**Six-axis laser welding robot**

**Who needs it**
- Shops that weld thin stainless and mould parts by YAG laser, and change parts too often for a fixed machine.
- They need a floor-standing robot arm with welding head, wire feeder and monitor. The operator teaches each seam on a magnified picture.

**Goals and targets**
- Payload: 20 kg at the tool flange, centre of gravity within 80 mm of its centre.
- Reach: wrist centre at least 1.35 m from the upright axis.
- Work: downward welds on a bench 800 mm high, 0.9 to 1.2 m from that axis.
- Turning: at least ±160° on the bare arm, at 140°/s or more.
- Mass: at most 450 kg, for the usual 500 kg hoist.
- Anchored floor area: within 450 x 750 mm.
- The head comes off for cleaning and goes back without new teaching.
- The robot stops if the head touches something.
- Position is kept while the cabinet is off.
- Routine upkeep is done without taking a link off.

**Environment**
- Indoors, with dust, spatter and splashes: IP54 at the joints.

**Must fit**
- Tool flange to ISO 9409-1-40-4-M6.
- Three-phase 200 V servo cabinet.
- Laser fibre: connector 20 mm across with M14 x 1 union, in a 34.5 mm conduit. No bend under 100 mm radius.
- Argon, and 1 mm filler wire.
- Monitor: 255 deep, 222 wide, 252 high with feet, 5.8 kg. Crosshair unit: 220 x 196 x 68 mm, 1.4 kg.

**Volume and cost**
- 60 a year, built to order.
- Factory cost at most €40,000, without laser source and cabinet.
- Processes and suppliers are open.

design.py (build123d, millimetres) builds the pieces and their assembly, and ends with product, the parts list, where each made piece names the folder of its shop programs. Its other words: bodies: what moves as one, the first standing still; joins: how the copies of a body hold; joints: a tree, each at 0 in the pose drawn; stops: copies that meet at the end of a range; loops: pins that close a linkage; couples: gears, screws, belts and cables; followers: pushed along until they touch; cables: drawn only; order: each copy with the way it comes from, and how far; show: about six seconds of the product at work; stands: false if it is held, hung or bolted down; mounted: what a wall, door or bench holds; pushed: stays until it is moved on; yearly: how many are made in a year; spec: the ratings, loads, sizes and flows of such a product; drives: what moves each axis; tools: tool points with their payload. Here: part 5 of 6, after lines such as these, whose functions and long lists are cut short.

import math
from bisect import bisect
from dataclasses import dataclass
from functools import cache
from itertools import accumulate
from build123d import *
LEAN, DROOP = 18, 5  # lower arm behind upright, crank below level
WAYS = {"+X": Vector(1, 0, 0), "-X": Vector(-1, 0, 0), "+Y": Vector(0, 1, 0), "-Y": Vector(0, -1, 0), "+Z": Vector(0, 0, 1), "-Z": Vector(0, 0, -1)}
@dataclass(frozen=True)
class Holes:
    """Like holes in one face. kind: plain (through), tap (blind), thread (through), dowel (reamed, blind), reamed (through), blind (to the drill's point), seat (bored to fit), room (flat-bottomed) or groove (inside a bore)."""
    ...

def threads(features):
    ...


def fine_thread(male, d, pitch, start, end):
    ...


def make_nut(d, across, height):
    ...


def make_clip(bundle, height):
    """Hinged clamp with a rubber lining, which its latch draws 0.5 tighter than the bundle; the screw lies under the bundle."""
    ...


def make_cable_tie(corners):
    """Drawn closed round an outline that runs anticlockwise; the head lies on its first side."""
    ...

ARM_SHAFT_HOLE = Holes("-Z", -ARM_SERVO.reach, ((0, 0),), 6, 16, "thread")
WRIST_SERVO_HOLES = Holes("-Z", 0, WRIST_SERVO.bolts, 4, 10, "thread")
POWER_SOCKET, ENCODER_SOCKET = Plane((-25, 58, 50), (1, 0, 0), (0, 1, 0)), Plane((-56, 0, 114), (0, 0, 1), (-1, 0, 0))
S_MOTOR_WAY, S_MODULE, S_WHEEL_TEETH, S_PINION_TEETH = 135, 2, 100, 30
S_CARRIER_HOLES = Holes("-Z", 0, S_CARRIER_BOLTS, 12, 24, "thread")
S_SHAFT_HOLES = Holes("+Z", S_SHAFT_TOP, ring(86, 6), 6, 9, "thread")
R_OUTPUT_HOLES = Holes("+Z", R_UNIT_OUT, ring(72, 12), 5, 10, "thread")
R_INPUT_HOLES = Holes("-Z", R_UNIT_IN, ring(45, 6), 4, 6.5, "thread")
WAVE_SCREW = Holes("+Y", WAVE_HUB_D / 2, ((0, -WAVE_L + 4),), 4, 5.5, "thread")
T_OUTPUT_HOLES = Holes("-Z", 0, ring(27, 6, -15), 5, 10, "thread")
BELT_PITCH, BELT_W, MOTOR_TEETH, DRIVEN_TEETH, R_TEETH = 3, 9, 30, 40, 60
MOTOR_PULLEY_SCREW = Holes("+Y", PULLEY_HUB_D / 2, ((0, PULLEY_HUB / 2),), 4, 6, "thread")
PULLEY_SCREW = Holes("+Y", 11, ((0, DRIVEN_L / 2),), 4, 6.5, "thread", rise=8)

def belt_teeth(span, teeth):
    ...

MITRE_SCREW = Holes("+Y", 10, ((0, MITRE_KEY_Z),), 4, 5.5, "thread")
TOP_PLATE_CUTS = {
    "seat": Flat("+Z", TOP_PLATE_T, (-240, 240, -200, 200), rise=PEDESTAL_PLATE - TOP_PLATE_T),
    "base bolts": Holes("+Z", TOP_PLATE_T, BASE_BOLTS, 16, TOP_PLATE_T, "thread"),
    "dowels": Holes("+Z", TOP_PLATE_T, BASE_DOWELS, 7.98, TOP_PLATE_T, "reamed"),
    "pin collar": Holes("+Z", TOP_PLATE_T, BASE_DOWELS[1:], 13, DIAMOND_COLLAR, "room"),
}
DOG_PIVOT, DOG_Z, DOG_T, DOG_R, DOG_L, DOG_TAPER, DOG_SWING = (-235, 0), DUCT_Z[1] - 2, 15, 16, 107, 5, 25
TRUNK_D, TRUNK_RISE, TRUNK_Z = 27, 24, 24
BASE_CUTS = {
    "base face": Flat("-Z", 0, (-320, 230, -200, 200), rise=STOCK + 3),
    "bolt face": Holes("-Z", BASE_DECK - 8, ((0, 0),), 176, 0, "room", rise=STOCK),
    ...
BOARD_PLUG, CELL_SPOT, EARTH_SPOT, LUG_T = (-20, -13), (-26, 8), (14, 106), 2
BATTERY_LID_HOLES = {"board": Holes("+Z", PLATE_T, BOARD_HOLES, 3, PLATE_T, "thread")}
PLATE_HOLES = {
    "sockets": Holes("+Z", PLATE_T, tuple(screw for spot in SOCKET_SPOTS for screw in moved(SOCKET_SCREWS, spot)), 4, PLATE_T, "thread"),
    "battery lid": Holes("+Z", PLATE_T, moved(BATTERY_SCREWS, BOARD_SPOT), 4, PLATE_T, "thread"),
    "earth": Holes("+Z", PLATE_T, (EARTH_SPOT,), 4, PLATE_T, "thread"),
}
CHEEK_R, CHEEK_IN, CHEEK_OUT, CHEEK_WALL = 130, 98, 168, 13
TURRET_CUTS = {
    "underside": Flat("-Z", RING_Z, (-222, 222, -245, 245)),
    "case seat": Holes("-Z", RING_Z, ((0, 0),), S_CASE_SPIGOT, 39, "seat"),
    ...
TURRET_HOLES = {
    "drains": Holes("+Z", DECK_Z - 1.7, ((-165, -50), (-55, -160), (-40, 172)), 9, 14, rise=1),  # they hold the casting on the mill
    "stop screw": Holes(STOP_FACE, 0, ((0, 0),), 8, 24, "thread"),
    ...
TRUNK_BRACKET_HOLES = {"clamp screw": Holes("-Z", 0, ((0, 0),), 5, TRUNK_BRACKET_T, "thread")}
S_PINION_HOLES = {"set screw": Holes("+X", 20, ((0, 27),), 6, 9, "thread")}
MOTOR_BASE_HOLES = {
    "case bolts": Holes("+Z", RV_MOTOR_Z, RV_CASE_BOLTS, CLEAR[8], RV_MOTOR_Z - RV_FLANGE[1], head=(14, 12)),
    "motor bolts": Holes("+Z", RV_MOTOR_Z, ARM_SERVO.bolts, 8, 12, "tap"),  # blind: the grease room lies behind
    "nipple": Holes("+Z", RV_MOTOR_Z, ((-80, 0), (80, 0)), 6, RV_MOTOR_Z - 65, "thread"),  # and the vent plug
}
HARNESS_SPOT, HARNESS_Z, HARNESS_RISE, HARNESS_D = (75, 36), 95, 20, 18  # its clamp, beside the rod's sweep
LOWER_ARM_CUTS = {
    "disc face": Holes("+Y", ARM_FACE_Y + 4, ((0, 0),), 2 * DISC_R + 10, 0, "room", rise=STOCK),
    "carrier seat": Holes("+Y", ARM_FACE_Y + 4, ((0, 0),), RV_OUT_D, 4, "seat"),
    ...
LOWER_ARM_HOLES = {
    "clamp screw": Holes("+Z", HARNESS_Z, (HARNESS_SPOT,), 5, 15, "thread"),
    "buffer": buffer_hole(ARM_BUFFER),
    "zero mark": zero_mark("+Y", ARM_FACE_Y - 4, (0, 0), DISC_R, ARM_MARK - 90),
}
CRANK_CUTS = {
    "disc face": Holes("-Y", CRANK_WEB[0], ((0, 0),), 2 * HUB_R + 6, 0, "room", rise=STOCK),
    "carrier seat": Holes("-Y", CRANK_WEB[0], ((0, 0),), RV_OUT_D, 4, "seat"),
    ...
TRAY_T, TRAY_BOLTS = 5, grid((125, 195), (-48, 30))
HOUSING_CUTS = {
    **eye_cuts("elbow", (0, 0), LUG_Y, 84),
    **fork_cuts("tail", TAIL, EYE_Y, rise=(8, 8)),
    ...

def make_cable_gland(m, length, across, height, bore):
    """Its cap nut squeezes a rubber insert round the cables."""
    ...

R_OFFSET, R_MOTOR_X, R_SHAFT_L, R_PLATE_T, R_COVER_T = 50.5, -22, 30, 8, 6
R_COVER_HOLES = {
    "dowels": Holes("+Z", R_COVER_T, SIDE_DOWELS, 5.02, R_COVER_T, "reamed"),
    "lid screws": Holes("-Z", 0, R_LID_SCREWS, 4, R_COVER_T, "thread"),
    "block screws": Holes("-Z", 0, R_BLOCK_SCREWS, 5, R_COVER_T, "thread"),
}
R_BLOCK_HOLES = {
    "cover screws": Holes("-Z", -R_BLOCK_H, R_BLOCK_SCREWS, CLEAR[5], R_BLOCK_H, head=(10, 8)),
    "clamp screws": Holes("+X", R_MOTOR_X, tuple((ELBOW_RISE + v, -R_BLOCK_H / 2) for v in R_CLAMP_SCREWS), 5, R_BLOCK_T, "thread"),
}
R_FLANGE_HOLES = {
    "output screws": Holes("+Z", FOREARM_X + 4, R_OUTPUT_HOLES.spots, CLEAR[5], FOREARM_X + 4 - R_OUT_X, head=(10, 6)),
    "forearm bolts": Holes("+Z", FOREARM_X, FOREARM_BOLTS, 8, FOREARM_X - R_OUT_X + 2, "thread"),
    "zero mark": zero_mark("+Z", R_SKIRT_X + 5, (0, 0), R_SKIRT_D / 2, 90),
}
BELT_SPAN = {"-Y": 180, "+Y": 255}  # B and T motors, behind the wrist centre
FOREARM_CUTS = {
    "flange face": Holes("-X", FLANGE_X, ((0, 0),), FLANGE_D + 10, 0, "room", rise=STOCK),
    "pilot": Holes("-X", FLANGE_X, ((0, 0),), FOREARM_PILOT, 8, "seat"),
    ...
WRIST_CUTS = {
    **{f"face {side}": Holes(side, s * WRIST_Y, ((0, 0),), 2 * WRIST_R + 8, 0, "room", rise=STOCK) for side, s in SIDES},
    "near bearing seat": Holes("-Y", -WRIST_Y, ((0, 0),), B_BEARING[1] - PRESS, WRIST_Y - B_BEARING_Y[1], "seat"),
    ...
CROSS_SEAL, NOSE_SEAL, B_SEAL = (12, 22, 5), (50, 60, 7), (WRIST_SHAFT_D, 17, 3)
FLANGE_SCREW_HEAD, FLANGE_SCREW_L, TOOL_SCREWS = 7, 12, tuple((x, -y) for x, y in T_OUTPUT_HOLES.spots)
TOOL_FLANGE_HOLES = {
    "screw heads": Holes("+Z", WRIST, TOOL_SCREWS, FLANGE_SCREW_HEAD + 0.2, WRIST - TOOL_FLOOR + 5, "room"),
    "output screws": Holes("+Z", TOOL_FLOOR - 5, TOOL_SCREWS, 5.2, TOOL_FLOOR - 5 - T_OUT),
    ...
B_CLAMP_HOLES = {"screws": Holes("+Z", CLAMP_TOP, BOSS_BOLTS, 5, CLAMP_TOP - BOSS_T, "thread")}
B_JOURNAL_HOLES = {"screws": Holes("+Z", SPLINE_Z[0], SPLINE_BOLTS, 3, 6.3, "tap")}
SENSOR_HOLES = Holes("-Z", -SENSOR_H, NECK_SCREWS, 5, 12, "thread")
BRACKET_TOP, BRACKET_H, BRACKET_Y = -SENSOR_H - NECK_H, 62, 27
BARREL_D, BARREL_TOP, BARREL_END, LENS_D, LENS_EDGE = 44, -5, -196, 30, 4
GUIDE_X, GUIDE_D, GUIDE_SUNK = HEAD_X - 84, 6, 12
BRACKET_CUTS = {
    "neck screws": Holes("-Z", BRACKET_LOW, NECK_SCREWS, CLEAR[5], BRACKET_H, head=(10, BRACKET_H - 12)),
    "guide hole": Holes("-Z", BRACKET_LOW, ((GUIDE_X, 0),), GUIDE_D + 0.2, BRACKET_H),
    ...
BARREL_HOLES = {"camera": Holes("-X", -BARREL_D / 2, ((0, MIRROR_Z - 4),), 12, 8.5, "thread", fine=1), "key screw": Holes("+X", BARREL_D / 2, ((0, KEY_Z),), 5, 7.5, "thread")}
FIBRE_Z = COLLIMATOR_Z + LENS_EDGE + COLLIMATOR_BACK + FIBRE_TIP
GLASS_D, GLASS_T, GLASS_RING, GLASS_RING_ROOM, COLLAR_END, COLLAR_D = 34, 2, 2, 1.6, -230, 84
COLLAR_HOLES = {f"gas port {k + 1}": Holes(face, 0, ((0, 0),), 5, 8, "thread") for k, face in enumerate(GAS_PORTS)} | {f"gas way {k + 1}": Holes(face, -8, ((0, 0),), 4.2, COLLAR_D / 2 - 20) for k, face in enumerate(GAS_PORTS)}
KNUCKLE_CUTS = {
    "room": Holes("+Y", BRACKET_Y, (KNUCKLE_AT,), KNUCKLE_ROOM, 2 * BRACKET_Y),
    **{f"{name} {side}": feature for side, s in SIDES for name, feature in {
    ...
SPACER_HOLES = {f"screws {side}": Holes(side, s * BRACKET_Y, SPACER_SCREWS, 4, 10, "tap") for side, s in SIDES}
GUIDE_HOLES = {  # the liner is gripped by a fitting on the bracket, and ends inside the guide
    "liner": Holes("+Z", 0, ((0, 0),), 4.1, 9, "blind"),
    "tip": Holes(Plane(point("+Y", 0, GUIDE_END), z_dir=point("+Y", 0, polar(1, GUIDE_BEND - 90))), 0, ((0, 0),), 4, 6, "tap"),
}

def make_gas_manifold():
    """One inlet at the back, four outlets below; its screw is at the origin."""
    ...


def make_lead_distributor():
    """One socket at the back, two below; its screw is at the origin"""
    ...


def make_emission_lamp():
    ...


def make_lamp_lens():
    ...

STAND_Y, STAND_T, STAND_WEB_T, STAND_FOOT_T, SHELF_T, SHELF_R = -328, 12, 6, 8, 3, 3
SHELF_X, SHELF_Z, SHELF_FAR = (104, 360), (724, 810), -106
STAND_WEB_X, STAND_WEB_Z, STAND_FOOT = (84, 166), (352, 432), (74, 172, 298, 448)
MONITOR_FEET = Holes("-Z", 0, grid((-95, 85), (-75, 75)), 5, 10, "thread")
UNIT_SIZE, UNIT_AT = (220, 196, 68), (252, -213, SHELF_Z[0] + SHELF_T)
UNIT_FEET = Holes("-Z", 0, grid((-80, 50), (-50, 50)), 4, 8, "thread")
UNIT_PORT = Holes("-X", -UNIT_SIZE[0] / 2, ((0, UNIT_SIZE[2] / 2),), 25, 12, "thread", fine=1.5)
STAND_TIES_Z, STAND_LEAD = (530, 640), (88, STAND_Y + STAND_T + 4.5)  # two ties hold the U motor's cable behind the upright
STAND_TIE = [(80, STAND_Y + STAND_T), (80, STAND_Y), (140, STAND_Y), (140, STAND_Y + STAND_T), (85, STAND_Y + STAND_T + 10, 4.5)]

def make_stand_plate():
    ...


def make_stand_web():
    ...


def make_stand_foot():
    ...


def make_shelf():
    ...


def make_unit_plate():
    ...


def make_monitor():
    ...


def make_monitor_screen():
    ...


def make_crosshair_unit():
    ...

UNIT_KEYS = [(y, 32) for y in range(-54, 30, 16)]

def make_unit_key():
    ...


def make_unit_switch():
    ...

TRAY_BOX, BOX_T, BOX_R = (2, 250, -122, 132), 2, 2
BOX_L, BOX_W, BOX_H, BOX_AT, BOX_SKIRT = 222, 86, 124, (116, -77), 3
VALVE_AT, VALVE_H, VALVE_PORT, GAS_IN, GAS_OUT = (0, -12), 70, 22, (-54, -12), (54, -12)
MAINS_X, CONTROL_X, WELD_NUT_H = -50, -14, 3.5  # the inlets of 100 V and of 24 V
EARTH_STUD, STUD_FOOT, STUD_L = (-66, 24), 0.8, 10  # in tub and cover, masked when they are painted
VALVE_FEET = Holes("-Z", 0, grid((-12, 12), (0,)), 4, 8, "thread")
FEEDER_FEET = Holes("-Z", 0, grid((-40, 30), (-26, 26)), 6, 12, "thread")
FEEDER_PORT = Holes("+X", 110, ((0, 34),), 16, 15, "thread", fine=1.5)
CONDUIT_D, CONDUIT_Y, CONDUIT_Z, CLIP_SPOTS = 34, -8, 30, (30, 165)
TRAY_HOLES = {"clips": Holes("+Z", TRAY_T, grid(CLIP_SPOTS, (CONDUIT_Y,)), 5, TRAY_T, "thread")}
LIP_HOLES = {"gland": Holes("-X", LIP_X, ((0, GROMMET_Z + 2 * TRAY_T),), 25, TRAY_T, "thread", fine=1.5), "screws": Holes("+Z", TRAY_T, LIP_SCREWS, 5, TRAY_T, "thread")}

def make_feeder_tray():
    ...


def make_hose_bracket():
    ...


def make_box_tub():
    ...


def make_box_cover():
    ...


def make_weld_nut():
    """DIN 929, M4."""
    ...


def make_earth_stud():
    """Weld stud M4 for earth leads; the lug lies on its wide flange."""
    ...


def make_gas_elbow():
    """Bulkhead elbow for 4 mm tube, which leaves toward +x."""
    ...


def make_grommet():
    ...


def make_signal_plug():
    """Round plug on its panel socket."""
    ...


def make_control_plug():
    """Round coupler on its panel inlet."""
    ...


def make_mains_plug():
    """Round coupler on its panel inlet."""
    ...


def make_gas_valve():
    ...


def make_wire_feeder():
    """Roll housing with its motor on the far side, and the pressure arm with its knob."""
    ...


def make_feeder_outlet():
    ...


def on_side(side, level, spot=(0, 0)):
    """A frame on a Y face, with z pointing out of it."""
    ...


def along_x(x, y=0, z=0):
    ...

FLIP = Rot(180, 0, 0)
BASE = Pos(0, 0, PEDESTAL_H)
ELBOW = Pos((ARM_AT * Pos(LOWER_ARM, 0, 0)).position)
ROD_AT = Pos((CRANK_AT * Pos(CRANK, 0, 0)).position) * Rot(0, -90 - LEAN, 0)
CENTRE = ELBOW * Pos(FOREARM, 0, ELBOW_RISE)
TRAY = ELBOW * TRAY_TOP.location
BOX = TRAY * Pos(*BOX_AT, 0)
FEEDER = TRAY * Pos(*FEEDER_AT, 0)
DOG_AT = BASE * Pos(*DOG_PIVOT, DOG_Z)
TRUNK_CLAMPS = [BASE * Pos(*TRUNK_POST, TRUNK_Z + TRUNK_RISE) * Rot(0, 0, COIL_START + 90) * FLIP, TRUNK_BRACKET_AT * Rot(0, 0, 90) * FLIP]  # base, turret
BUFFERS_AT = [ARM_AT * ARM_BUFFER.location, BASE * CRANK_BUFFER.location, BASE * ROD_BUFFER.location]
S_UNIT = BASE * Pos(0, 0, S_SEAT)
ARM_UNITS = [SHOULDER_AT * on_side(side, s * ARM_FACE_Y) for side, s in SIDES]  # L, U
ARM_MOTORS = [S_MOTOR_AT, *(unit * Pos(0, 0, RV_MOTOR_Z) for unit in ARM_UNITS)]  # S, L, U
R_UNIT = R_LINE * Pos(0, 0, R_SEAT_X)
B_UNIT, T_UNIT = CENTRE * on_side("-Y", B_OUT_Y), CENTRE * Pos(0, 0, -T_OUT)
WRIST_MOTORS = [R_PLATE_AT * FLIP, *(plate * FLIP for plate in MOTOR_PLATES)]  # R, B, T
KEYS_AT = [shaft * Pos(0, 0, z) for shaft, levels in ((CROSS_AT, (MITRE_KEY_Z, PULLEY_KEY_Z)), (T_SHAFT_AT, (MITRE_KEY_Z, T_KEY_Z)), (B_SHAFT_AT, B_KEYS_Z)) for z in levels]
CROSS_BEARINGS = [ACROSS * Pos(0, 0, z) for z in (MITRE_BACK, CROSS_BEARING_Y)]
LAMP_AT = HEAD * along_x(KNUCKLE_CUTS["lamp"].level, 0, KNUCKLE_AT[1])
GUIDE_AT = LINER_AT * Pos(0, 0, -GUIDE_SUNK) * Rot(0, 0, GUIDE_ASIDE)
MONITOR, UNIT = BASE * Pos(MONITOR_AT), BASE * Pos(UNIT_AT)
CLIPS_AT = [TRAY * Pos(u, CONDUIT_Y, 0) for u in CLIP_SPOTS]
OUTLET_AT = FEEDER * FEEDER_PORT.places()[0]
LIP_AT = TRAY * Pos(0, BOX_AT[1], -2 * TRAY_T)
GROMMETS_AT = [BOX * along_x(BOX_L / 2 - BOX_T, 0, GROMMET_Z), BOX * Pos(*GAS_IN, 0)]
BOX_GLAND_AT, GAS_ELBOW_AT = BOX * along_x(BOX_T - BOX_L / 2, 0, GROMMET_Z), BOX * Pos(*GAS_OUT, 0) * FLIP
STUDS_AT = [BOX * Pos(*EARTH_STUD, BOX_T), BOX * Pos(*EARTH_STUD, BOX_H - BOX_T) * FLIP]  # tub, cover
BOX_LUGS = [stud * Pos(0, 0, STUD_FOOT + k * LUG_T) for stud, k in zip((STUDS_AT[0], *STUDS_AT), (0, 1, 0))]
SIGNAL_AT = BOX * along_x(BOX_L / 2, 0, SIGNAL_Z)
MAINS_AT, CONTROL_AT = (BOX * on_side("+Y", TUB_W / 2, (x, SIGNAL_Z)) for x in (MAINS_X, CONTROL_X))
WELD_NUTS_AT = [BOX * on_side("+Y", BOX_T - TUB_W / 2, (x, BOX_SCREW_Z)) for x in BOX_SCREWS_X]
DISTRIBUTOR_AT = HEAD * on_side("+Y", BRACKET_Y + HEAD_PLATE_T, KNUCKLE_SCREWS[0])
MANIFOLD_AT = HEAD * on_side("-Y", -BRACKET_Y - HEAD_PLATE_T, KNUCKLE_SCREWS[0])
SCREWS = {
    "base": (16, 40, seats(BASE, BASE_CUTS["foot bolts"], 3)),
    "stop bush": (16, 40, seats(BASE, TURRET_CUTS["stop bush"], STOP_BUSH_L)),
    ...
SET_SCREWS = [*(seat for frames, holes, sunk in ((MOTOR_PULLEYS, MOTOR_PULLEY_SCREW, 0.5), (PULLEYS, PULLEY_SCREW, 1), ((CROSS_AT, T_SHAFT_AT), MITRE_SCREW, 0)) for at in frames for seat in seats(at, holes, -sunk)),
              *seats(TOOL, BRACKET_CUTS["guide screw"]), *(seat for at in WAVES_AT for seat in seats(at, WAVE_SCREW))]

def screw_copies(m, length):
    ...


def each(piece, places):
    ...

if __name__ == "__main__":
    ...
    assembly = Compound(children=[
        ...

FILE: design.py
        MANIFOLD_AT * make_gas_manifold(),  # Gas manifold-1
        DISTRIBUTOR_AT * make_lead_distributor(),  # Lead distributor-1
        LAMP_AT * make_emission_lamp(),  # Emission lamp-1
        LAMP_AT * make_lamp_lens(),  # Lamp lens-1
        BASE * on_side("-Y", STAND_Y + STAND_T) * make_stand_plate(),  # Stand plate-1
        *each(make_cable_tie(STAND_TIE), [BASE * Pos(0, 0, z) for z in STAND_TIES_Z]),  # Stand tie
        *each(make_stand_web(), [BASE * Pos(0, STAND_Y + STAND_T, z) for z in STAND_WEB_Z]),  # Stand web
        BASE * on_side("-Y", -CHEEK_OUT) * make_stand_foot(),  # Stand foot-1
        BASE * on_side("-Y", SHELF_FAR, (0, SHELF_Z[0] + SHELF_T)) * make_shelf(),  # Shelf-1
        BASE * Pos(0, 0, SHELF_Z[0]) * make_unit_plate(),  # Unit plate-1
        MONITOR * make_monitor(),  # Monitor-1
        MONITOR * make_monitor_screen(),  # Monitor screen-1
        UNIT * make_crosshair_unit(),  # Crosshair unit-1
        *each(make_unit_key(), [UNIT * along_x(UNIT_SIZE[0] / 2, *spot) for spot in UNIT_KEYS]),  # Unit key
        UNIT * Pos(UNIT_SIZE[0] / 2, 66, 34) * make_unit_switch(),  # Unit switch-1
        TRAY * Pos(0, 0, -TRAY_T) * make_feeder_tray(),  # Feeder tray-1
        BOX * make_box_tub(),  # Box tub-1
        BOX * Pos(0, 0, BOX_H) * FLIP * make_box_cover(),  # Box cover-1
        *each(make_grommet(), GROMMETS_AT),  # Grommet
        BOX_GLAND_AT * make_cable_gland(20, 7, 24, 18, 10.4),  # Box gland-1
        *each(make_nut(20, 24, 4), [at * Pos(0, 0, -BOX_T - 4) for at in (BOX_GLAND_AT, MAINS_AT)]),  # Box gland nut
        GAS_ELBOW_AT * make_gas_elbow(),  # Gas elbow-1
        *each(make_earth_stud(), STUDS_AT),  # Earth stud
        *each(make_nut(4, 7, 3.2), [lug * Pos(0, 0, LUG_T) for lug in BOX_LUGS[1:]]),  # Nut M4
        SIGNAL_AT * make_signal_plug(),  # Signal plug-1
        CONTROL_AT * make_control_plug(),  # Control plug-1
        MAINS_AT * make_mains_plug(),  # Mains plug-1
        *each(make_weld_nut(), WELD_NUTS_AT),  # Weld nut
        LIP_AT * make_hose_bracket(),  # Hose bracket-1
        BOX * Pos(*VALVE_AT, BOX_T) * make_gas_valve(),  # Gas valve-1
        *each(make_clip(CONDUIT_D, CONDUIT_Z), CLIPS_AT),  # Conduit clip
        FEEDER * make_wire_feeder(),  # Wire feeder-1
        OUTLET_AT * make_feeder_outlet(),  # Feeder outlet-1
        *screw_copies(3, 10),  # Screw M3x10
        *screw_copies(3, 12),  # Screw M3x12
        *screw_copies(3, 16),  # Screw M3x16
        *screw_copies(3, 20),  # Screw M3x20
        *screw_copies(4, 6),  # Screw M4x6
        *screw_copies(4, 8),  # Screw M4x8
        *screw_copies(4, 10),  # Screw M4x10
        *screw_copies(4, 12),  # Screw M4x12
        *screw_copies(4, 16),  # Screw M4x16
        *screw_copies(4, 22),  # Screw M4x22
        *screw_copies(4, 25),  # Screw M4x25
        *screw_copies(4, 50),  # Screw M4x50
        *screw_copies(5, 8),  # Screw M5x8
        *screw_copies(5, 10),  # Screw M5x10
        *screw_copies(5, 12),  # Screw M5x12
        *screw_copies(5, 14),  # Screw M5x14
        *screw_copies(5, 16),  # Screw M5x16
        *screw_copies(5, 20),  # Screw M5x20
        *screw_copies(5, 60),  # Screw M5x60
        *screw_copies(6, 12),  # Screw M6x12
        *screw_copies(6, 16),  # Screw M6x16
        *screw_copies(6, 20),  # Screw M6x20
        *screw_copies(8, 16),  # Screw M8x16
        *screw_copies(8, 20),  # Screw M8x20
        *screw_copies(8, 22),  # Screw M8x22
        *screw_copies(8, 25),  # Screw M8x25
        *screw_copies(8, 50),  # Screw M8x50
        *screw_copies(10, 40),  # Screw M10x40
        *screw_copies(12, 40),  # Screw M12x40
        *screw_copies(12, 60),  # Screw M12x60
        *screw_copies(16, 40),  # Screw M16x40
    ])

# ---------------------------------------------------------------- Product
RED, BLACK, GREY, WHITE, DARK = "#e23b1c paint", "black paint", "#9a9a96 paint", "#ecebdc paint", "black anodise"
IRON, DUCTILE, A356, ALU, SHEET_ALU, STEEL, C45, ALLOY = "cast iron", "ductile iron", "aluminium A356", "aluminium 6061-T6", "aluminium 5052-H32", "mild steel S235", "steel C45", "alloy steel 42CrMo4"
SHEET_STEEL, COPPER, ACETAL, RUBBER = "steel DC01", "copper", "acetal (POM)", "rubber NBR"


def made(name, material, finish, *cuts, extra=()):
    planned = [t for c in cuts for t in threads(c)] + list(extra)
    return {name: {"folder": name.lower().replace(" ", "_"), "material": material, "finish": finish, **({"threads": planned} if planned else {})}}


def bought(name, what, material, finish, grams, *tapped, **more):
    listed = [t for h in tapped for t in (h.threads() if isinstance(h, Holes) else [h])]
    return {name: {"bought": what, "material": material, "finish": finish, "grams": grams, **({"threads": listed} if listed else {}), **more}}


def copies(name, *numbers):
    return [f"{name}-{k}" for k in numbers]


def screws(*rows):
    """The copies' names in these rows of SCREWS."""
    names, count = {}, {}
    for row, (m, length, places) in SCREWS.items():
        first = count.get((m, length), 0)
        count[m, length] = first + len(places)
        names[row] = copies(f"Screw M{m}x{length}", *range(first + 1, first + len(places) + 1))
    return [name for row in rows for name in names[row]]


def at(frame, x=0, y=0, z=0):
    return list((frame * Pos(x, y, z)).position)


def toward(frame, x=0, y=0, z=1):
    return list((frame * Pos(x, y, z)).position - frame.position)


ARM_MOTOR = "AC servo motor 200 V 1.3 kW, 8.34 N m rated, 18 peak, 3500 rpm, with 24 V brake of 19 N m and absolute encoder"
WRIST_MOTOR = "AC servo motor 200 V 200 W, 0.64 N m rated, 2.23 peak, 6500 rpm, with 24 V brake of 1.27 N m and absolute encoder"
S_REDUCER = "cycloidal reducer, hollow frame 100C, 36.75 to 1, 980 N m, with main bearings and seal"
ARM_REDUCER = "cycloidal reducer, frame 80E, 121 to 1, 784 N m, with main bearings, seal and input gear"
R_REDUCER = "strain wave reducer, hollow unit 32, 50 to 1, 76 N m, bore 36, with crossed roller bearing, sealed"
B_REDUCER = "strain wave reducer, component set of size 20, 80 to 1, 44 N m rated, 96 peak, with keyed wave generator and reamed dowel holes"
T_REDUCER = "strain wave reducer, cup unit of size 17, 50 to 1, 21 N m rated, 44 peak, with crossed roller bearing, output seal and keyed wave generator"
POWER_INSERT, SIGNAL_INSERT = "size 16B, 9 poles of 40 A and 18 of 10 A, with earth, 400 V, keyed", "size 16B, 40 poles of 10 A, keyed"
MONITOR_SET, CROSSHAIRS, FEEDER_SET, LAMP = "9 inch CRT video monitor 100 V 30 W", "crosshair generator for video, 100 V 8 W", "wire feeder 24 V 40 W with pressure arm, for a 100 mm spool inside", "pilot lamp 24 V 1 W, M16"
pieces = {}

for entry in (
    made("Floor plate", STEEL, BLACK), made("Column", STEEL, BLACK), made("Top plate", STEEL, BLACK, TOP_PLATE_CUTS),
    made("Base", IRON, BLACK, BASE_CUTS), made("Stop dog", STEEL, "zinc steel"), made("Connector plate", STEEL, BLACK, PLATE_HOLES), made("Battery lid", STEEL, BLACK, BATTERY_LID_HOLES), made("Battery board", "FR4", "green plastic"), made("S cable tube", C45, "blackened steel"),
    made("Turret", DUCTILE, RED, TURRET_CUTS, TURRET_HOLES), made("Tube hood", ALU, "aluminium"), made("Harness bracket", STEEL, "zinc steel", TRUNK_BRACKET_HOLES), made("S wheel", ALLOY, "steel"), made("S pinion", ALLOY, "steel", S_PINION_HOLES), made("Motor base", ALU, RED, MOTOR_BASE_HOLES),
    made("Lower arm", DUCTILE, RED, LOWER_ARM_CUTS, LOWER_ARM_HOLES), made("Crank", DUCTILE, RED, CRANK_CUTS), made("Link rod", DUCTILE, RED), made("Pivot pin", C45, RED), made("Pivot shim", SHEET_STEEL, "steel"),
    made("Elbow housing", A356, RED, HOUSING_CUTS), made("R cover", SHEET_ALU, RED, R_COVER_HOLES), made("R belt lid", ALU, RED), made("R lid gasket", RUBBER, "black rubber"), made("R motor plate", ALU, "aluminium"), made("R clamp block", ALU, "aluminium", R_BLOCK_HOLES),
    made("R flange", ALU, RED, R_FLANGE_HOLES), made("R cable tube", ACETAL, "white plastic"),
    made("Forearm", A356, RED, FOREARM_CUTS), made("Side cover", A356, RED), made("Cover gasket", RUBBER, "black rubber"), made("Motor plate", STEEL, "zinc steel"),
    made("Wrist body", DUCTILE, RED, WRIST_CUTS), made("Trunnion", C45, "steel"), made("Cross shaft", C45, "steel"), made("T shaft", C45, "steel"), made("Wrist nose", ALU, RED), made("Tool flange", C45, "steel", TOOL_FLANGE_HOLES),
    made("B clamp ring", C45, "steel", B_CLAMP_HOLES), made("B journal", C45, "steel", B_JOURNAL_HOLES), made("B input cover", C45, "steel"), made("B shaft", C45, "steel"), made("B shim", SHEET_STEEL, "steel"), made("T bearing plate", SHEET_STEEL, "steel"),
    made("Neck", ALU, "#55565a paint"), made("Head bracket", ALU, "#34343c paint", BRACKET_CUTS),
    made("Lens barrel", ALU, DARK, BARREL_HOLES, extra=[fine_thread(True, 40, 1, BARREL_END, BARREL_END + 10), fine_thread(False, 34, 1, BARREL_TOP, BARREL_TOP - 12)]),
    made("Lower sleeve", ALU, DARK), made("Upper sleeve", ALU, DARK),
    made("Collimator tube", ALU, DARK, extra=[fine_thread(True, 34, 1, BARREL_TOP - 11, BARREL_TOP - 2), fine_thread(False, 14, 1, FIBRE_Z, FIBRE_Z - 12)]),
    made("Nozzle collar", ALU, DARK, COLLAR_HOLES, extra=[fine_thread(False, 40, 1, BARREL_END + 12, BARREL_END + 1.5), fine_thread(False, 30, 1, COLLAR_END, COLLAR_END + 12)]),
    made("Nozzle", COPPER, "black oxide", extra=[fine_thread(True, 30, 1, COLLAR_END + 10, COLLAR_END + 2)]),
    made("Wire guide", COPPER, "copper", GUIDE_HOLES), made("Head plate", ALU, GREY), made("Head spacer", ALU, GREY, SPACER_HOLES), made("Knuckle", ALU, GREY, KNUCKLE_CUTS), made("Knuckle cap", ALU, GREY),
    made("Stand plate", STEEL, RED), made("Stand web", STEEL, RED), made("Stand foot", STEEL, RED), made("Shelf", STEEL, RED), made("Unit plate", STEEL, RED),
    made("Feeder tray", STEEL, BLACK, TRAY_HOLES), made("Hose bracket", STEEL, RED, LIP_HOLES), made("Box tub", SHEET_STEEL, WHITE), made("Box cover", SHEET_STEEL, WHITE),
    bought("Arm motor stator", ARM_MOTOR, "aluminium", "#17181a paint", 4600), bought("Arm motor rotor", ARM_MOTOR, "steel", "steel", 1500, ARM_SHAFT_HOLE),
    bought("Arm motor brake", ARM_MOTOR, "steel", "zinc steel", 1100), bought("Arm motor encoder", ARM_MOTOR, "plastic", "green plastic", 200),
    bought("Wrist motor stator", WRIST_MOTOR, "aluminium", "#17181a paint", 660, WRIST_SERVO_HOLES), bought("Wrist motor rotor", WRIST_MOTOR, "steel", "steel", 200), bought("R motor rotor", WRIST_MOTOR, "steel", "steel", 205),
    bought("Wrist motor brake", WRIST_MOTOR, "steel", "zinc steel", 260), bought("Wrist motor encoder", WRIST_MOTOR, "plastic", "green plastic", 40),
    bought("S reducer case", S_REDUCER, "alloy steel", "blackened steel", 5600), bought("S reducer carrier", S_REDUCER, "alloy steel", "steel", 8200, S_CARRIER_HOLES), bought("S reducer centre shaft", S_REDUCER, "alloy steel", "steel", 800, S_SHAFT_HOLES),
    bought("Arm reducer case", ARM_REDUCER, "alloy steel", "blackened steel", 4700), bought("Arm reducer carrier", ARM_REDUCER, "alloy steel", "steel", 8250), bought("Arm reducer input gear", ARM_REDUCER, "alloy steel", "steel", 150),
    bought("R reducer case", R_REDUCER, "alloy steel", "grey steel", 2700), bought("R reducer output", R_REDUCER, "bearing steel", "steel", 1050, R_OUTPUT_HOLES), bought("R reducer input", R_REDUCER, "alloy steel", "steel", 350, R_INPUT_HOLES),
    bought("B reducer case", B_REDUCER, "alloy steel", "grey steel", 95), bought("B reducer output", B_REDUCER, "alloy steel", "steel", 50), bought("B wave generator", B_REDUCER, "bearing steel", "steel", 130, WAVE_SCREW),
    bought("T reducer case", T_REDUCER, "alloy steel", "grey steel", 470), bought("T reducer output", T_REDUCER, "alloy steel", "steel", 130, T_OUTPUT_HOLES), bought("T wave generator", T_REDUCER, "bearing steel", "steel", 85, WAVE_SCREW),
    *(bought(f"Pivot bearing {part}", "taper roller bearing 32005, 25 x 47 x 15", "bearing steel 100Cr6", "ground steel", grams) for part, grams in (("cup", 36), ("cone", 74))),
    *(bought(f"B bearing {part} ring", "thin section bearing 60 x 78 x 10, radial, sealed, 11.4 kN", "bearing steel 100Cr6", "ground steel", grams) for part, grams in (("inner", 40), ("outer", 60))),
    {f"{name} bearing {part} ring": {"bought": what} for part in ("inner", "outer") for name, what in (("Cross", "BEARING 6800"), ("T", "BEARING 6903"), ("B input", "BEARING 6800"), ("B tip", "BEARING 688"))},
    bought("Flange screw", "socket cap screw with small head, M5 x 12, head 7, class 10.9", "steel", "blackened steel", 3, fine_thread(True, 5, 0.8, 0, -FLANGE_SCREW_L)),
    bought("B snap ring", "snap ring for bores SB 78, 2 thick", "spring steel", "blackened steel", 12, flexible=True),
    *(bought(f"{name} lip seal", "rotary shaft seal {} x {} x {}, type A, nbr".format(*size), "rubber", "black rubber", grams) for name, size, grams in (("Cross", CROSS_SEAL, 3), ("Nose", NOSE_SEAL, 13), ("B", B_SEAL, 1))),
    bought("S lip seal", "rotary shaft seal 60 x 80 x 8, type A, nbr", "rubber", "black rubber", 39), bought("Input lip seal", "rotary shaft seal 30 x 47 x 7, type A, nbr", "rubber", "black rubber", 15),
    bought("Pivot lip seal", "rotary shaft seal 35 x 47 x 7, type A, nbr", "rubber", "black rubber", 11),
    bought("Motor pulley", f"timing pulley HTD 3M, {MOTOR_TEETH} teeth, 9 mm belt, bore 11 with keyway", "aluminium 6061", "aluminium", 22, MOTOR_PULLEY_SCREW),
    bought("Pulley", f"timing pulley HTD 3M, {DRIVEN_TEETH} teeth, 9 mm belt, bore 10 with keyway", "aluminium 6061", "aluminium", 33, PULLEY_SCREW),
    bought("R pulley", f"timing pulley HTD 3M, {R_TEETH} teeth, 9 mm belt, bore 36, flange mounted", "aluminium 6061", "aluminium", 42),
    *(bought(f"{axis} belt", f"timing belt round-tooth 3 mm, 9 wide, endless, {teeth * BELT_PITCH} long, {teeth} teeth", "rubber", "black rubber", round(teeth * 0.06, 1), flexible=True)
      for axis, teeth in (("R", belt_teeth(R_OFFSET, R_TEETH)), ("B", belt_teeth(BELT_SPAN["-Y"], DRIVEN_TEETH)), ("T", belt_teeth(BELT_SPAN["+Y"], DRIVEN_TEETH)))),
    bought("Mitre gear", "hardened mitre gear, module 1.25, 20 teeth, bore 10 with keyway", "steel", "blackened steel", 38, MITRE_SCREW), bought("Key", "parallel key DIN 6885 A, 3 x 3 x 10", "steel", "steel", 0.7),
    bought("Arm buffer", "polyurethane buffer 40 x 25 with stud M8", "rubber", "black rubber", 60, fine_thread(True, 8, 1.25, 0, -14)), bought("Stop bush", "spacer sleeve 17 x 30 x 18, hardened", "steel", "blackened steel", 68),
    bought("Dog screw", "shoulder screw ISO 7379, 16 x 16, M12", "steel", "blackened steel", 70, fine_thread(True, 12, 1.75, -4, -18)), bought("Base diamond pin", "diamond locating pin with collar, 8 m6 x 30, hardened and ground", "steel", "ground steel", 10),
    bought("Hub plug", "screw plug DIN 910, M10 x 1", "brass", "brass", 13, fine_thread(True, 10, 1, 0, -8)), bought("Key screw", "set screw ISO 4028, M5 x 8, dog point", "steel", "blackened steel", 1, fine_thread(True, 5, 0.8, 0, -5)),
    bought("Anchor bolt", "sleeve anchor M16 with hexagon head", "steel", "zinc steel", 120), bought("Stop pad", "rubber buffer 56 x 9 with stud M8", "rubber", "black rubber", 70, fine_thread(True, 8, 1.25, 0, -18)),
    bought("Grease nipple", "grease nipple DIN 71412 A M6", "brass", "brass", 4, fine_thread(True, 6, 1, 0, -5.5)),
    *(bought(name, f"rectangular multipole {what}, {insert}", "aluminium", "grey paint", grams) for name, what, insert, grams in (
        ("Base socket", "socket with latch", POWER_INSERT, 230), ("Base plug", "plug with hood", POWER_INSERT, 310), ("Base signal socket", "socket with latch", SIGNAL_INSERT, 200), ("Base signal plug", "plug with hood", SIGNAL_INSERT, 280))),
    bought("Air union", "bulkhead push-in union for 6 mm tube, M14 x 1", "brass", "nickel", 25, fine_thread(True, 14, 1, 0, -18)), bought("Panel nut", "panel nut M14 x 1", "brass", "nickel", 4, fine_thread(False, 14, 1, 0, 4)),
    bought("Board spacer", "spacer sleeve 3.2 x 6 x 10", "brass", "nickel", 2),
    bought("Power plug", "angled motor plug M23, 6 poles, 30 A 630 V, keyed", "zinc", "nickel", 90), bought("Encoder plug", "encoder plug, 10 poles, keyed", "zinc", "black plastic", 30),
    bought("Wrist motor plug", "hybrid motor plug, power, brake and encoder, 9 A, keyed", "PA6", "black plastic", 10),
    bought("User socket", "round socket, 17 poles, with cap, M24 x 1.5", "aluminium", "black paint", 45, fine_thread(True, 24, 1.5, 0, -12)),
    bought("Collision sensor", "collision sensor for robot tools, 24 V, ISO 9409-1-40", "aluminium", "aluminium", 600, SENSOR_HOLES),
    bought("Focusing lens", "fused silica lens 30, f 200, coated for 1064 nm", "glass", "clear", 7), bought("Collimating lens", "fused silica lens 30, f 75, coated for 1064 nm", "glass", "clear", 8),
    bought("Dichroic mirror", "elliptical dichroic mirror 30, 45 degrees", "glass", "clear", 4), bought("Cover glass", "fused silica window 34 x 2", "glass", "clear", 4),
    bought("Fibre connector", "laser fibre connector with captive union screw M14 x 1", "stainless steel 304", "stainless steel", 60, fine_thread(True, 14, 1, 0, -10)),
    bought("Wave washer", "wave spring washer for bearing 6200, 29.6 x 24.7 x 0.4, 45 N", "spring steel", "blackened steel", 0.656, flexible=True),
    bought("Liner fitting", "push-in fitting M8 x 1, bored through for 4 mm tube", "brass", "nickel", 7, fine_thread(True, 8, 1, 0, -7)), bought("Guide tip", "wire tip M4 for 1 mm wire", "copper", "copper", 2, fine_thread(True, 4, 0.7, 0, -5)),
    bought("Camera", "pencil camera 12 V 2 W with filter, M12 x 1", "aluminium", "#3c3f58 paint", 40, fine_thread(True, 12, 1, 0, -6)),
    bought("Gas fitting", "swivel push-in elbow M5 for 4 mm tube", "brass", "black plastic", 7, fine_thread(True, 5, 0.8, 0, -5)), bought("Gas manifold", "push-in manifold, 1 to 4, for 4 mm tube", "PBT", "grey plastic", 16),
    bought("Weld nut", "hexagon weld nut DIN 929 M4", "steel", "steel", 1, fine_thread(False, 4, 0.7, 0, WELD_NUT_H)),
    bought("Signal plug", "round plug with cord grip and panel socket M14 x 1, 16 poles, 3 A 50 V, key A", "aluminium", "#3a3a30 paint", 70, fine_thread(True, 14, 1, 0, -10)),
    bought("Control plug", "round coupler with cord grip and panel inlet M14 x 1, 8 poles, 4 A 50 V, key B", "aluminium", "nickel", 40, fine_thread(True, 14, 1, 0, -10)),
    bought("Mains plug", "round mains coupler with cord grip and panel inlet M20 x 1.5, 2 poles and leading earth, 10 A 250 V, touch-proof, keyed", "PA6", "black plastic", 45, fine_thread(True, 20, 1.5, 0, -10)),
    bought("Lead distributor", "sensor lead distributor, 1 to 2, keyed sockets with cord grips", "PBT", "black plastic", 25),
    *(bought(name, f"straight connector for corrugated conduit NW 29 (34.5 outside), thread M{m} x 1.5", "PA6", "#45454a plastic", 45, fine_thread(True, m, 1.5, 0, -10)) for name, m in (("Conduit gland", 25), ("Fibre gland", 32))),
    bought("Harness gland", "low split cable gland M32 x 1.5, insert for 5 cables", "PA6", "black plastic", 20, fine_thread(True, 32, 1.5, 0, -12)),
    bought("Box gland", "cable gland M20 x 1.5, insert for 2 cables of 5", "PA6", "black plastic", 9, fine_thread(True, 20, 1.5, 0, -7)), bought("Box gland nut", "lock nut M20 x 1.5", "brass", "nickel", 6, fine_thread(False, 20, 1.5, 0, 4)),
    bought("Gas elbow", "bulkhead elbow M14 x 1 for 4 mm tube", "brass", "brass", 45, fine_thread(True, 14, 1, 0, -8)), bought("Earth stud", "earthing weld stud M4 x 10, flange 10", "steel", "copper", 1.5, fine_thread(True, 4, 0.7, STUD_FOOT, STUD_L)),
    *(bought(f"{name} tie", "cable tie 4.8 x 200", "PA6", "black plastic", 1.2, flexible=True) for name in ("Stand", "Harness")),
    bought("Emission lamp", LAMP, "PA6", "black plastic", 20, fine_thread(True, 16, 1, 0, -14)), bought("Lamp lens", LAMP, "PC", "white plastic", 2),
    bought("Monitor", MONITOR_SET, "steel", "#d9d6c6 paint", 3600, MONITOR_FEET), bought("Monitor screen", MONITOR_SET, "glass", "#8f8f9a plastic", 2200),
    bought("Crosshair unit", CROSSHAIRS, "steel", "#dddacb paint", 1400, UNIT_FEET, UNIT_PORT), bought("Unit key", CROSSHAIRS, "ABS", "black plastic", 1), bought("Unit switch", CROSSHAIRS, "ABS", "black plastic", 4),
    bought("Wire feeder", FEEDER_SET, "aluminium", "#2b2c2c paint", 3200, FEEDER_FEET, FEEDER_PORT), bought("Feeder outlet", "liner connector M16 x 1.5", "brass", "brass", 620, fine_thread(True, 16, 1.5, 0, -12)),
    bought("Gas valve", "solenoid valve 24 V 5 W, for argon", "brass", "brass", 220, VALVE_FEET), bought("Grommet", "rubber grommet 15 x 20 x 2", "rubber", "black rubber", 3), bought("Earth lug", "ring terminal M4 with serrated washer", "copper", "nickel", 1),
    *(bought(name, f"hinged cable clamp with latch and rubber lining, for a bundle of {d}", "PA6", "black plastic", grams) for name, d, grams in (("Conduit clip", CONDUIT_D, 14), ("Trunk clamp", TRUNK_D, 11), ("Harness clamp", HARNESS_D, 8))),
    *(bought(name, f"diamond locating pin, shank {d} m6, head {d} g6, {length} long, hardened and ground", "steel", "ground steel", grams) for name, d, length, grams in (("Neck dowel", 4, 10, 0.8), ("Cover diamond pin", 5, 14, 1.7))),
    {"Wrist dowel": {"bought": "ISO2338 3x8"}, "Nut M4": {"bought": "ISO4032 M4"}, "Glass ring": {"bought": "ORING 30x2"}},
    {"Washer M16": {"bought": "ISO7089 M16"}, "Washer M5": {"bought": "ISO7089 M5"}, "Base dowel": {"bought": "ISO2338 8x30"}, "Dowel": {"bought": "ISO2338 5x14"}, "Set screw M4x5": {"bought": "ISO4026 M4x5"}, "Set screw M6x8": {"bought": "ISO4026 M6x8"}, "Vent plug": {"bought": "ISO4026 M6x8"}},
    {f"Screw M{m}x{length}": {"bought": f"ISO4762 M{m}x{length}"} for m, length, _ in SCREWS.values()},
):
    pieces |= entry


def motor(size, k):
    """The parts of a motor that stand still."""
    return [f"{size} motor {part}-{k}" for part in ("stator", "brake", "encoder")]


def pins(*numbers):
    return [*copies("Pivot pin", *numbers), *copies("Pivot bearing cone", *numbers), *copies("Pivot shim", *numbers), *screws(*(f"pin {k}" for k in numbers))]


def eyes(*numbers):
    return [*copies("Pivot bearing cup", *numbers), *copies("Pivot lip seal", *numbers)]


FLANGE_SCREWS = copies("Flange screw", *range(1, len(TOOL_SCREWS) + 1))
MONITOR_PARTS, UNIT_PARTS = ["Monitor-1", "Monitor screen-1"], ["Crosshair unit-1", *copies("Unit key", *range(1, len(UNIT_KEYS) + 1)), "Unit switch-1"]
OPTICS = ("Focusing lens", "Lower sleeve", "Dichroic mirror", "Upper sleeve", "Collimating lens", "Wave washer", "Collimator tube")  # as they go into the barrel
bodies = {
    "base": ["Floor plate-1"],
    "turret": ["Turret-1", "S reducer case-1", "S lip seal-1", "Tube hood-1", "Stop pad-1", "Stop bush-1", *copies("Arm buffer", 2, 3), "Harness bracket-1", "Trunk clamp-2", "Harness clamp-2", *copies("Stand tie", 1, 2),
               *copies("Grease nipple", 1, 2, 3), *copies("Vent plug", 1, 2, 3), *(c for k in (1, 2, 3) for c in motor("Arm", k)), *copies("Power plug", 1, 2, 3), *copies("Encoder plug", 1, 2, 3),
               *copies("Arm reducer case", 1, 2), *copies("Motor base", 1, 2), *copies("Input lip seal", 1, 2), "Stand plate-1", *copies("Stand web", 1, 2), "Stand foot-1", "Shelf-1", "Unit plate-1", *MONITOR_PARTS, *UNIT_PARTS, "Conduit gland-2",
               *screws("S case", "S motor", "L motor", "U motor", "L case", "U case", "stand", "monitor", "unit", "stop bush", "harness bracket", "tube clamp", "cheek clamp")],
    "stop dog": ["Stop dog-1"],
    "S centre gear": ["S reducer centre shaft-1", "S wheel-1", *screws("S wheel")],
    "S rotor": ["Arm motor rotor-1", "S pinion-1", "Set screw M6x8-1"],
    "L rotor": ["Arm motor rotor-2", "Arm reducer input gear-1", *screws("L gear")],
    "U rotor": ["Arm motor rotor-3", "Arm reducer input gear-2", *screws("U gear")],
    "lower arm": ["Lower arm-1", "Arm reducer carrier-1", "Harness clamp-1", "Arm buffer-1", "Hub plug-1", *pins(1, 2), *screws("L carrier", "arm clamp")],
    "crank": ["Crank-1", "Arm reducer carrier-2", *pins(3, 4), *screws("U carrier")],
    "link rod": ["Link rod-1", *eyes(3, 4, 5, 6)],
    "upper arm": ["Elbow housing-1", *eyes(1, 2), *pins(5, 6), "User socket-1", "Harness gland-1", "R cover-1", "R belt lid-1", "R lid gasket-1", "Dowel-1", "Cover diamond pin-1", "R motor plate-1", "R clamp block-1", *copies("Washer M5", 1, 2), *motor("Wrist", 1), "Wrist motor plug-1", "R reducer case-1", "R belt-1",
                  "Feeder tray-1", "Box tub-1", "Box cover-1", *copies("Grommet", 1, 2), "Box gland-1", *copies("Box gland nut", 1, 2), "Gas elbow-1", "Signal plug-1", "Control plug-1", "Mains plug-1", *copies("Panel nut", 2, 3, 4), *copies("Weld nut", 1, 2),
                  *copies("Earth stud", 1, 2), *copies("Earth lug", 2, 3, 4), *copies("Nut M4", 1, 2), "Hose bracket-1", "Conduit gland-1", "Air union-2", "Gas valve-1", *copies("Conduit clip", 1, 2), "Wire feeder-1", "Feeder outlet-1",
                  *screws("R case", "R motor", "R plate", "R block", "R cover", "R lid", "tray", "valve", "feeder", "hose bracket", "clips", "box")],
    "R input": ["R reducer input-1", "R pulley-1", *screws("R pulley")],
    "R rotor": ["R motor rotor-1", "Motor pulley-1", "Set screw M4x5-1"],
    "forearm": ["Forearm-1", "R reducer output-1", "R flange-1", "R cable tube-1", *motor("Wrist", 2), *motor("Wrist", 3), *copies("Wrist motor plug", 2, 3), *copies("Motor plate", 1, 2), "Harness tie-1",
                "B belt-1", "T belt-1", *copies("Cover gasket", 1, 2), *copies("Side cover", 1, 2), "B reducer case-1", "B journal-1", "B input cover-1", "B lip seal-1", *copies("Wrist dowel", 5, 6, 7, 8),
                "B input bearing outer ring-1", "B bearing outer ring-1", "B bearing inner ring-2", "B snap ring-1", *screws("R output", "forearm", "B case", "B spline", "B motor", "T motor", "B plate", "T plate", "B cover", "T cover")],
    "B input": ["B shaft-1", "B wave generator-1", "B input bearing inner ring-1", "B tip bearing inner ring-1", "Pulley-1", *copies("Key", 5, 6), *copies("Set screw M4x5", 4, 9)],
    "B rotor": ["Wrist motor rotor-1", "Motor pulley-2", "Set screw M4x5-2"],
    "T rotor": ["Wrist motor rotor-2", "Motor pulley-3", "Set screw M4x5-3"],
    "wrist": ["Wrist body-1", "B reducer output-1", "B clamp ring-1", *copies("Wrist dowel", 1, 2, 3, 4), "B tip bearing outer ring-1", "B bearing inner ring-1", "B bearing outer ring-2", "B shim-1", "Trunnion-1", "Cross lip seal-1",
              *copies("Cross bearing outer ring", 1, 2), *copies("T bearing outer ring", 1, 2), "T bearing plate-1", "T reducer case-1", "Wrist nose-1", "Nose lip seal-1", "Grease nipple-4", "Vent plug-4", *screws("B output", "trunnion", "nose")],
    "cross shaft": ["Cross shaft-1", *copies("Cross bearing inner ring", 1, 2), "Mitre gear-1", "Pulley-2", *copies("Key", 1, 2), *copies("Set screw M4x5", 5, 6)],
    "T input": ["T shaft-1", *copies("T bearing inner ring", 1, 2), "Mitre gear-2", *copies("Key", 3, 4), "T wave generator-1", *copies("Set screw M4x5", 7, 10)],
    "tool": ["Tool flange-1", "T reducer output-1", "Collision sensor-1", "Neck-1", *copies("Neck dowel", 1, 2), "Head bracket-1", "Lens barrel-1", *(f"{name}-1" for name in OPTICS), "Key screw-1",
             "Fibre connector-1", "Camera-1", "Cover glass-1", "Glass ring-1", "Nozzle collar-1", "Nozzle-1", *copies("Gas fitting", 1, 2, 3, 4), "Set screw M4x5-8", "Liner fitting-1", *copies("Head plate", 1, 2),
             "Head spacer-1", "Knuckle-1", *copies("Knuckle cap", 1, 2), "Fibre gland-1", "Gas manifold-1", "Lead distributor-1", "Emission lamp-1", "Lamp lens-1",
             *FLANGE_SCREWS, *screws("sensor", "neck", "clamp", "head plate +Y", "head plate -Y", "knuckle +Y", "knuckle -Y", "manifold", "distributor", "cap +Y", "cap -Y")],
    "wire guide": ["Wire guide-1", "Guide tip-1"],
}

X, Y, Z, BACK, NEAR, BELOW = ([*WAYS[w]] for w in ("+X", "+Y", "+Z", "-X", "-Y", "-Z"))


def hinge(name, on, moves, frame, axis, *limits):
    return {"name": name, "type": "hinge", "on": on, "moves": moves, "at": at(frame), "axis": axis, **({"range": list(limits)} if limits else {})}


# U is counted from the lower arm, where the parallelogram limits it; its motor sits on the turret and so turns with L too.
# The controller also keeps L + k x U above each limit of ARM_LIMITS: the first keeps the crank off the turret's shelf, the second the rod off its deck.
# So L reaches its rear end only with U at the top of its range. Buffers stand 1 to 4 degrees behind these limits and those of U.
ARM_LIMITS = ((1, -67), (0.4, -74))
L_RANGE, U_RANGE = (LEAN - 110, LEAN + 150), (-68, 45)
U_AT_REAR = round(max((limit - L_RANGE[0]) / k for k, limit in ARM_LIMITS))
joints = [
    hinge("S", "base", "turret", S_UNIT, Z, -180, 180),
    hinge("L", "turret", "lower arm", ARM_UNITS[0], Y, *L_RANGE) | {"after": {"U": U_AT_REAR}},
    hinge("U", "lower arm", "upper arm", ELBOW, Y, *U_RANGE),
    hinge("R", "upper arm", "forearm", R_UNIT, X, -200, 200),
    hinge("B", "forearm", "wrist", CENTRE, Y, -230, 50),
    hinge("T", "wrist", "tool", T_UNIT, Z, -360, 360) | {"after": {"B": -90}},  # the head passes the forearm with the wrist straight
    hinge("wire guide", "tool", "wire guide", GUIDE_AT, BELOW) | {"type": "turn-slide", "range": {"slide": [0, BRACKET_H - GUIDE_SUNK], "turn": [-55, 20]}, "comes_out": True, "holds_by": ["Set screw M4x5-8", "Wire guide-1"]},
    hinge("stop dog", "base", "stop dog", DOG_AT, Z, -DOG_SWING, DOG_SWING),
    hinge("crank", "turret", "crank", ARM_UNITS[1], Y),
    hinge("rod", "crank", "link rod", ROD_AT, Y),
    hinge("S centre gear", "turret", "S centre gear", S_UNIT, Z), hinge("S rotor", "turret", "S rotor", ARM_MOTORS[0], Z),
    hinge("L rotor", "turret", "L rotor", ARM_MOTORS[1], Y), hinge("U rotor", "turret", "U rotor", ARM_MOTORS[2], Y),
    hinge("R input", "upper arm", "R input", R_UNIT, X), hinge("R rotor", "upper arm", "R rotor", WRIST_MOTORS[0], X),
    hinge("B input", "forearm", "B input", B_UNIT, Y), hinge("B rotor", "forearm", "B rotor", WRIST_MOTORS[1], Y),
    hinge("T input", "wrist", "T input", T_UNIT, Z), hinge("cross shaft", "wrist", "cross shaft", CROSS_BEARINGS[0], Y), hinge("T rotor", "forearm", "T rotor", WRIST_MOTORS[2], Y),
]
couples = [
    {"follows": "S centre gear", "drive": "S", "ratio": 36.75, "between": ["S reducer centre shaft-1", "S reducer carrier-1"], "unit": True},
    {"follows": "S rotor", "drive": "S centre gear", "ratio": -S_WHEEL_TEETH / S_PINION_TEETH, "between": ["S pinion-1", "S wheel-1"]},
    {"follows": "L rotor", "drive": "L", "ratio": 121, "between": ["Arm reducer input gear-1", "Arm reducer carrier-1"], "unit": True},
    {"follows": "U rotor", "drive": "crank", "ratio": 121, "between": ["Arm reducer input gear-2", "Arm reducer carrier-2"], "unit": True},
    {"follows": "R input", "drive": "R", "ratio": -50, "between": ["R reducer input-1", "R reducer output-1"], "unit": True},
    {"follows": "R rotor", "drive": "R input", "between": ["Motor pulley-1", "R pulley-1"], "belt": "R belt-1"},
    {"follows": "B input", "drive": "B", "ratio": -80, "between": ["B wave generator-1", "B reducer output-1"], "unit": True},
    {"follows": "B rotor", "drive": "B input", "between": ["Motor pulley-2", "Pulley-1"], "belt": "B belt-1"},
    {"follows": "T input", "drive": "T", "ratio": -50, "between": ["T wave generator-1", "T reducer output-1"], "unit": True},
    {"follows": "cross shaft", "drive": "T input", "ratio": 1, "between": ["Mitre gear-1", "Mitre gear-2"]},
    {"follows": "T rotor", "drive": "cross shaft", "between": ["Motor pulley-3", "Pulley-2"], "belt": "T belt-1"},
]
# Ratings: the lesser of the motor's torque through its gearing (efficiency 0.8 or 0.7) and the reducer's own, to which the amplifier limits its current
drives = [
    {"joint": "S", "by": ["Arm motor stator-1", "Arm motor rotor-1"], "rated": 800, "peak": 1720, "speed": 165, "brake": True},
    {"joint": "L", "by": ["Arm motor stator-2", "Arm motor rotor-2"], "rated": 784, "peak": 1740, "speed": 165, "brake": True},
    {"joint": "U", "by": ["Arm motor stator-3", "Arm motor rotor-3"], "rated": 784, "peak": 1740, "speed": 165, "brake": True, "with": "L"},
    {"joint": "R", "by": ["Wrist motor stator-1", "R motor rotor-1"], "rated": 44, "peak": 150, "speed": 345, "brake": True},
    {"joint": "B", "by": ["Wrist motor stator-2", "Wrist motor rotor-1"], "rated": 44, "peak": 96, "speed": 340, "brake": True},
    {"joint": "T", "by": ["Wrist motor stator-3", "Wrist motor rotor-2"], "rated": 21, "peak": 44, "speed": 520, "brake": True, "with": "B"},
]
joins = [
    *([a, b, "weld"] for a, b in (("Floor plate-1", "Column-1"), ("Column-1", "Top plate-1"), ("Stand plate-1", "Shelf-1"), ("Stand plate-1", "Unit plate-1"), ("Shelf-1", "Unit plate-1"), *((f"Stand web-{k}", c) for k in (1, 2) for c in ("Stand plate-1", "Stand foot-1")))),  # MIG fillets
    *([nut, "Box tub-1", "weld"] for nut in copies("Weld nut", 1, 2)),  # projection welds
    ["Earth stud-1", "Box tub-1", "weld"], ["Earth stud-2", "Box cover-1", "weld"],  # stud welds
    # Plugs are held by their latches and bayonets
    *([a, b, "press"] for a, b in (
        ("S cable tube-1", "Base-1"), ("S lip seal-1", "Turret-1"), ("Tube hood-1", "Turret-1"), ("B bearing outer ring-1", "Forearm-1"), ("B bearing outer ring-2", "Wrist body-1"),
        ("B input bearing inner ring-1", "B shaft-1"), ("B tip bearing inner ring-1", "B shaft-1"), ("B lip seal-1", "B input cover-1"), ("Cross lip seal-1", "Trunnion-1"), ("Nose lip seal-1", "Wrist nose-1"),
        *((f"Wrist dowel-{k + 1}", host) for k, host in enumerate(["Wrist body-1"] * 4 + ["B input cover-1"] * 2 + ["Forearm-1"] * 2)),
        ("Base dowel-1", "Top plate-1"), ("Base diamond pin-1", "Top plate-1"), ("Dowel-1", "Elbow housing-1"), ("Cover diamond pin-1", "Elbow housing-1"), ("Base plug-1", "Base socket-1"), ("Base signal plug-1", "Base signal socket-1"),
        *(pair for k in (1, 2) for pair in ((f"Input lip seal-{k}", f"Motor base-{k}"), (f"Neck dowel-{k}", "Neck-1"), (f"Cross bearing inner ring-{k}", "Cross shaft-1"), (f"T bearing inner ring-{k}", "T shaft-1"))),
        *(pair for k in (1, 2, 3) for pair in ((f"Power plug-{k}", f"Arm motor stator-{k}"), (f"Encoder plug-{k}", f"Arm motor stator-{k}"), (f"Wrist motor plug-{k}", f"Wrist motor stator-{k}"))),
        *((c, "Elbow housing-1" if k < 3 else "Link rod-1") for k in range(1, 7) for c in eyes(k)))),
    ["Harness tie-1", "Forearm-1", "tie"], *([tie, "Stand plate-1", "tie"] for tie in copies("Stand tie", 1, 2)),
    ["Head bracket-1", "Lens barrel-1", "clamp"], ["R cable tube-1", "R flange-1", "snap"], ["B snap ring-1", "Forearm-1", "snap"], *([grommet, "Box tub-1", "snap"] for grommet in copies("Grommet", 1, 2)),
]


def put(direction, travel, *names):
    return {"put": [n for item in names for n in ([item] if isinstance(item, str) else item)], "from": direction, "travel": travel}


def drive_in(*rows):
    return [put(toward(SCREWS[row][2][0]), SCREWS[row][1] + {"sensor": 70, "neck": 70, "B output": 70, "hose bracket": 120}.get(row, 0) + 16, screws(row)) for row in rows]


def lay_in(name, *moves):
    """Brought to its place in several moves, which are listed from there outward."""
    return {"put": [name], "path": [list(move) for move in moves]}


def set_screw(k):
    return put(toward(SET_SCREWS[k - 1]), 25, f"Set screw M4x5-{k}")


def group(name, first, *steps):
    return {"group": name, "steps": [{"put": [first] if isinstance(first, str) else first}, *steps]}


def rings(name, k=1):
    return [f"{name} bearing inner ring-{k}", f"{name} bearing outer ring-{k}"]


def fill_eye(k):
    out = Y if k % 2 else NEAR
    return [put(out, 40, f"Pivot bearing cup-{k}", f"Pivot bearing cone-{k}"), put(out, 20, f"Pivot lip seal-{k}")]


def pin_in(k):
    out = Y if k % 2 else NEAR
    return [put(out, 60, f"Pivot shim-{k}"), put(out, 110, f"Pivot pin-{k}"), *drive_in(f"pin {k}")]


def clamp_on(name, frame, row):
    return [put(toward(frame), 55, name), *drive_in(f"{row} clamp")]


def buffer_in(k):
    return put(toward(BUFFERS_AT[k - 1]), 20, f"Arm buffer-{k}")


def tie_on(*names):
    return {"put": list(names), "in_place": "tied"}


def key_in(k):
    return put(toward(KEYS_AT[k - 1], 1, 0, 0), 15, f"Key-{k}")


def plugs(k):
    return [put(toward(ARM_MOTORS[k - 1] * socket.location), 25, f"{name} plug-{k}") for name, socket in (("Power", POWER_SOCKET), ("Encoder", ENCODER_SOCKET))]

def arm_drive(axis, k, out):
    return [put(out, 110, f"Arm reducer case-{k}", f"Arm reducer carrier-{k}"), *drive_in(f"{axis} carrier"),
            group(f"{axis} motor base", f"Motor base-{k}", put(out, 20, f"Input lip seal-{k}"), put(out, 15, f"Grease nipple-{k + 1}", f"Vent plug-{k + 1}")), put(out, 50, f"@{axis} motor base"), *drive_in(f"{axis} case"),
            group(f"{axis} motor", [*motor("Arm", k + 1), f"Arm motor rotor-{k + 1}"], put([-v for v in out], 45, f"Arm reducer input gear-{k}"), *drive_in(f"{axis} gear")),
            put(out, 70, f"@{axis} motor"), *drive_in(f"{axis} motor"), *plugs(k + 1)]


def belt_on(axis):
    return {"put": [f"{axis} belt-1"], "in_place": "wound"}


def belt_drive(axis, k, out):
    inward = [-v for v in out]
    return [group(f"{axis} motor", [*motor("Wrist", k + 1), f"Wrist motor rotor-{k}"], put(inward, 15, f"Wrist motor plug-{k + 1}"), put(out, 30, f"Motor plate-{k}"), *drive_in(f"{axis} motor"), put(out, 30, f"Motor pulley-{k + 1}"), set_screw(k + 1)),
            put(out, 125, f"@{axis} motor"), put(out, 30, f"Pulley-{k}"), set_screw(k + 3), belt_on(axis), *drive_in(f"{axis} plate"),
            put(out, 30, f"Cover gasket-{k}"), put(out, 30, f"Side cover-{k}"), *drive_in(f"{axis} cover")]


TRAY_UP, TRAY_DOWN, TRAY_AHEAD, TRAY_BACK = (toward(TRAY, *WAYS[w]) for w in ("+Z", "-Z", "+X", "-X"))
order = [
    {"put": ["Floor plate-1"]}, put(Z, 30, "Column-1"), put(Z, 30, "Top plate-1"), put(Z, 30, copies("Anchor bolt", 1, 2, 3, 4), "Base dowel-1", "Base diamond pin-1"),
    group("S reducer", ["S reducer case-1", "S reducer carrier-1", "S reducer centre shaft-1"], put(Z, 30, "S wheel-1"), *drive_in("S wheel")),
    group("base", "Base-1", put(Z, 100, "S cable tube-1"), put(Z, 30, "Stop dog-1"), put(Z, 40, "Dog screw-1"), *clamp_on("Trunk clamp-1", TRUNK_CLAMPS[0], "base")),
    group("harness bracket", "Harness bracket-1", *clamp_on("Trunk clamp-2", TRUNK_CLAMPS[1], "tube")),
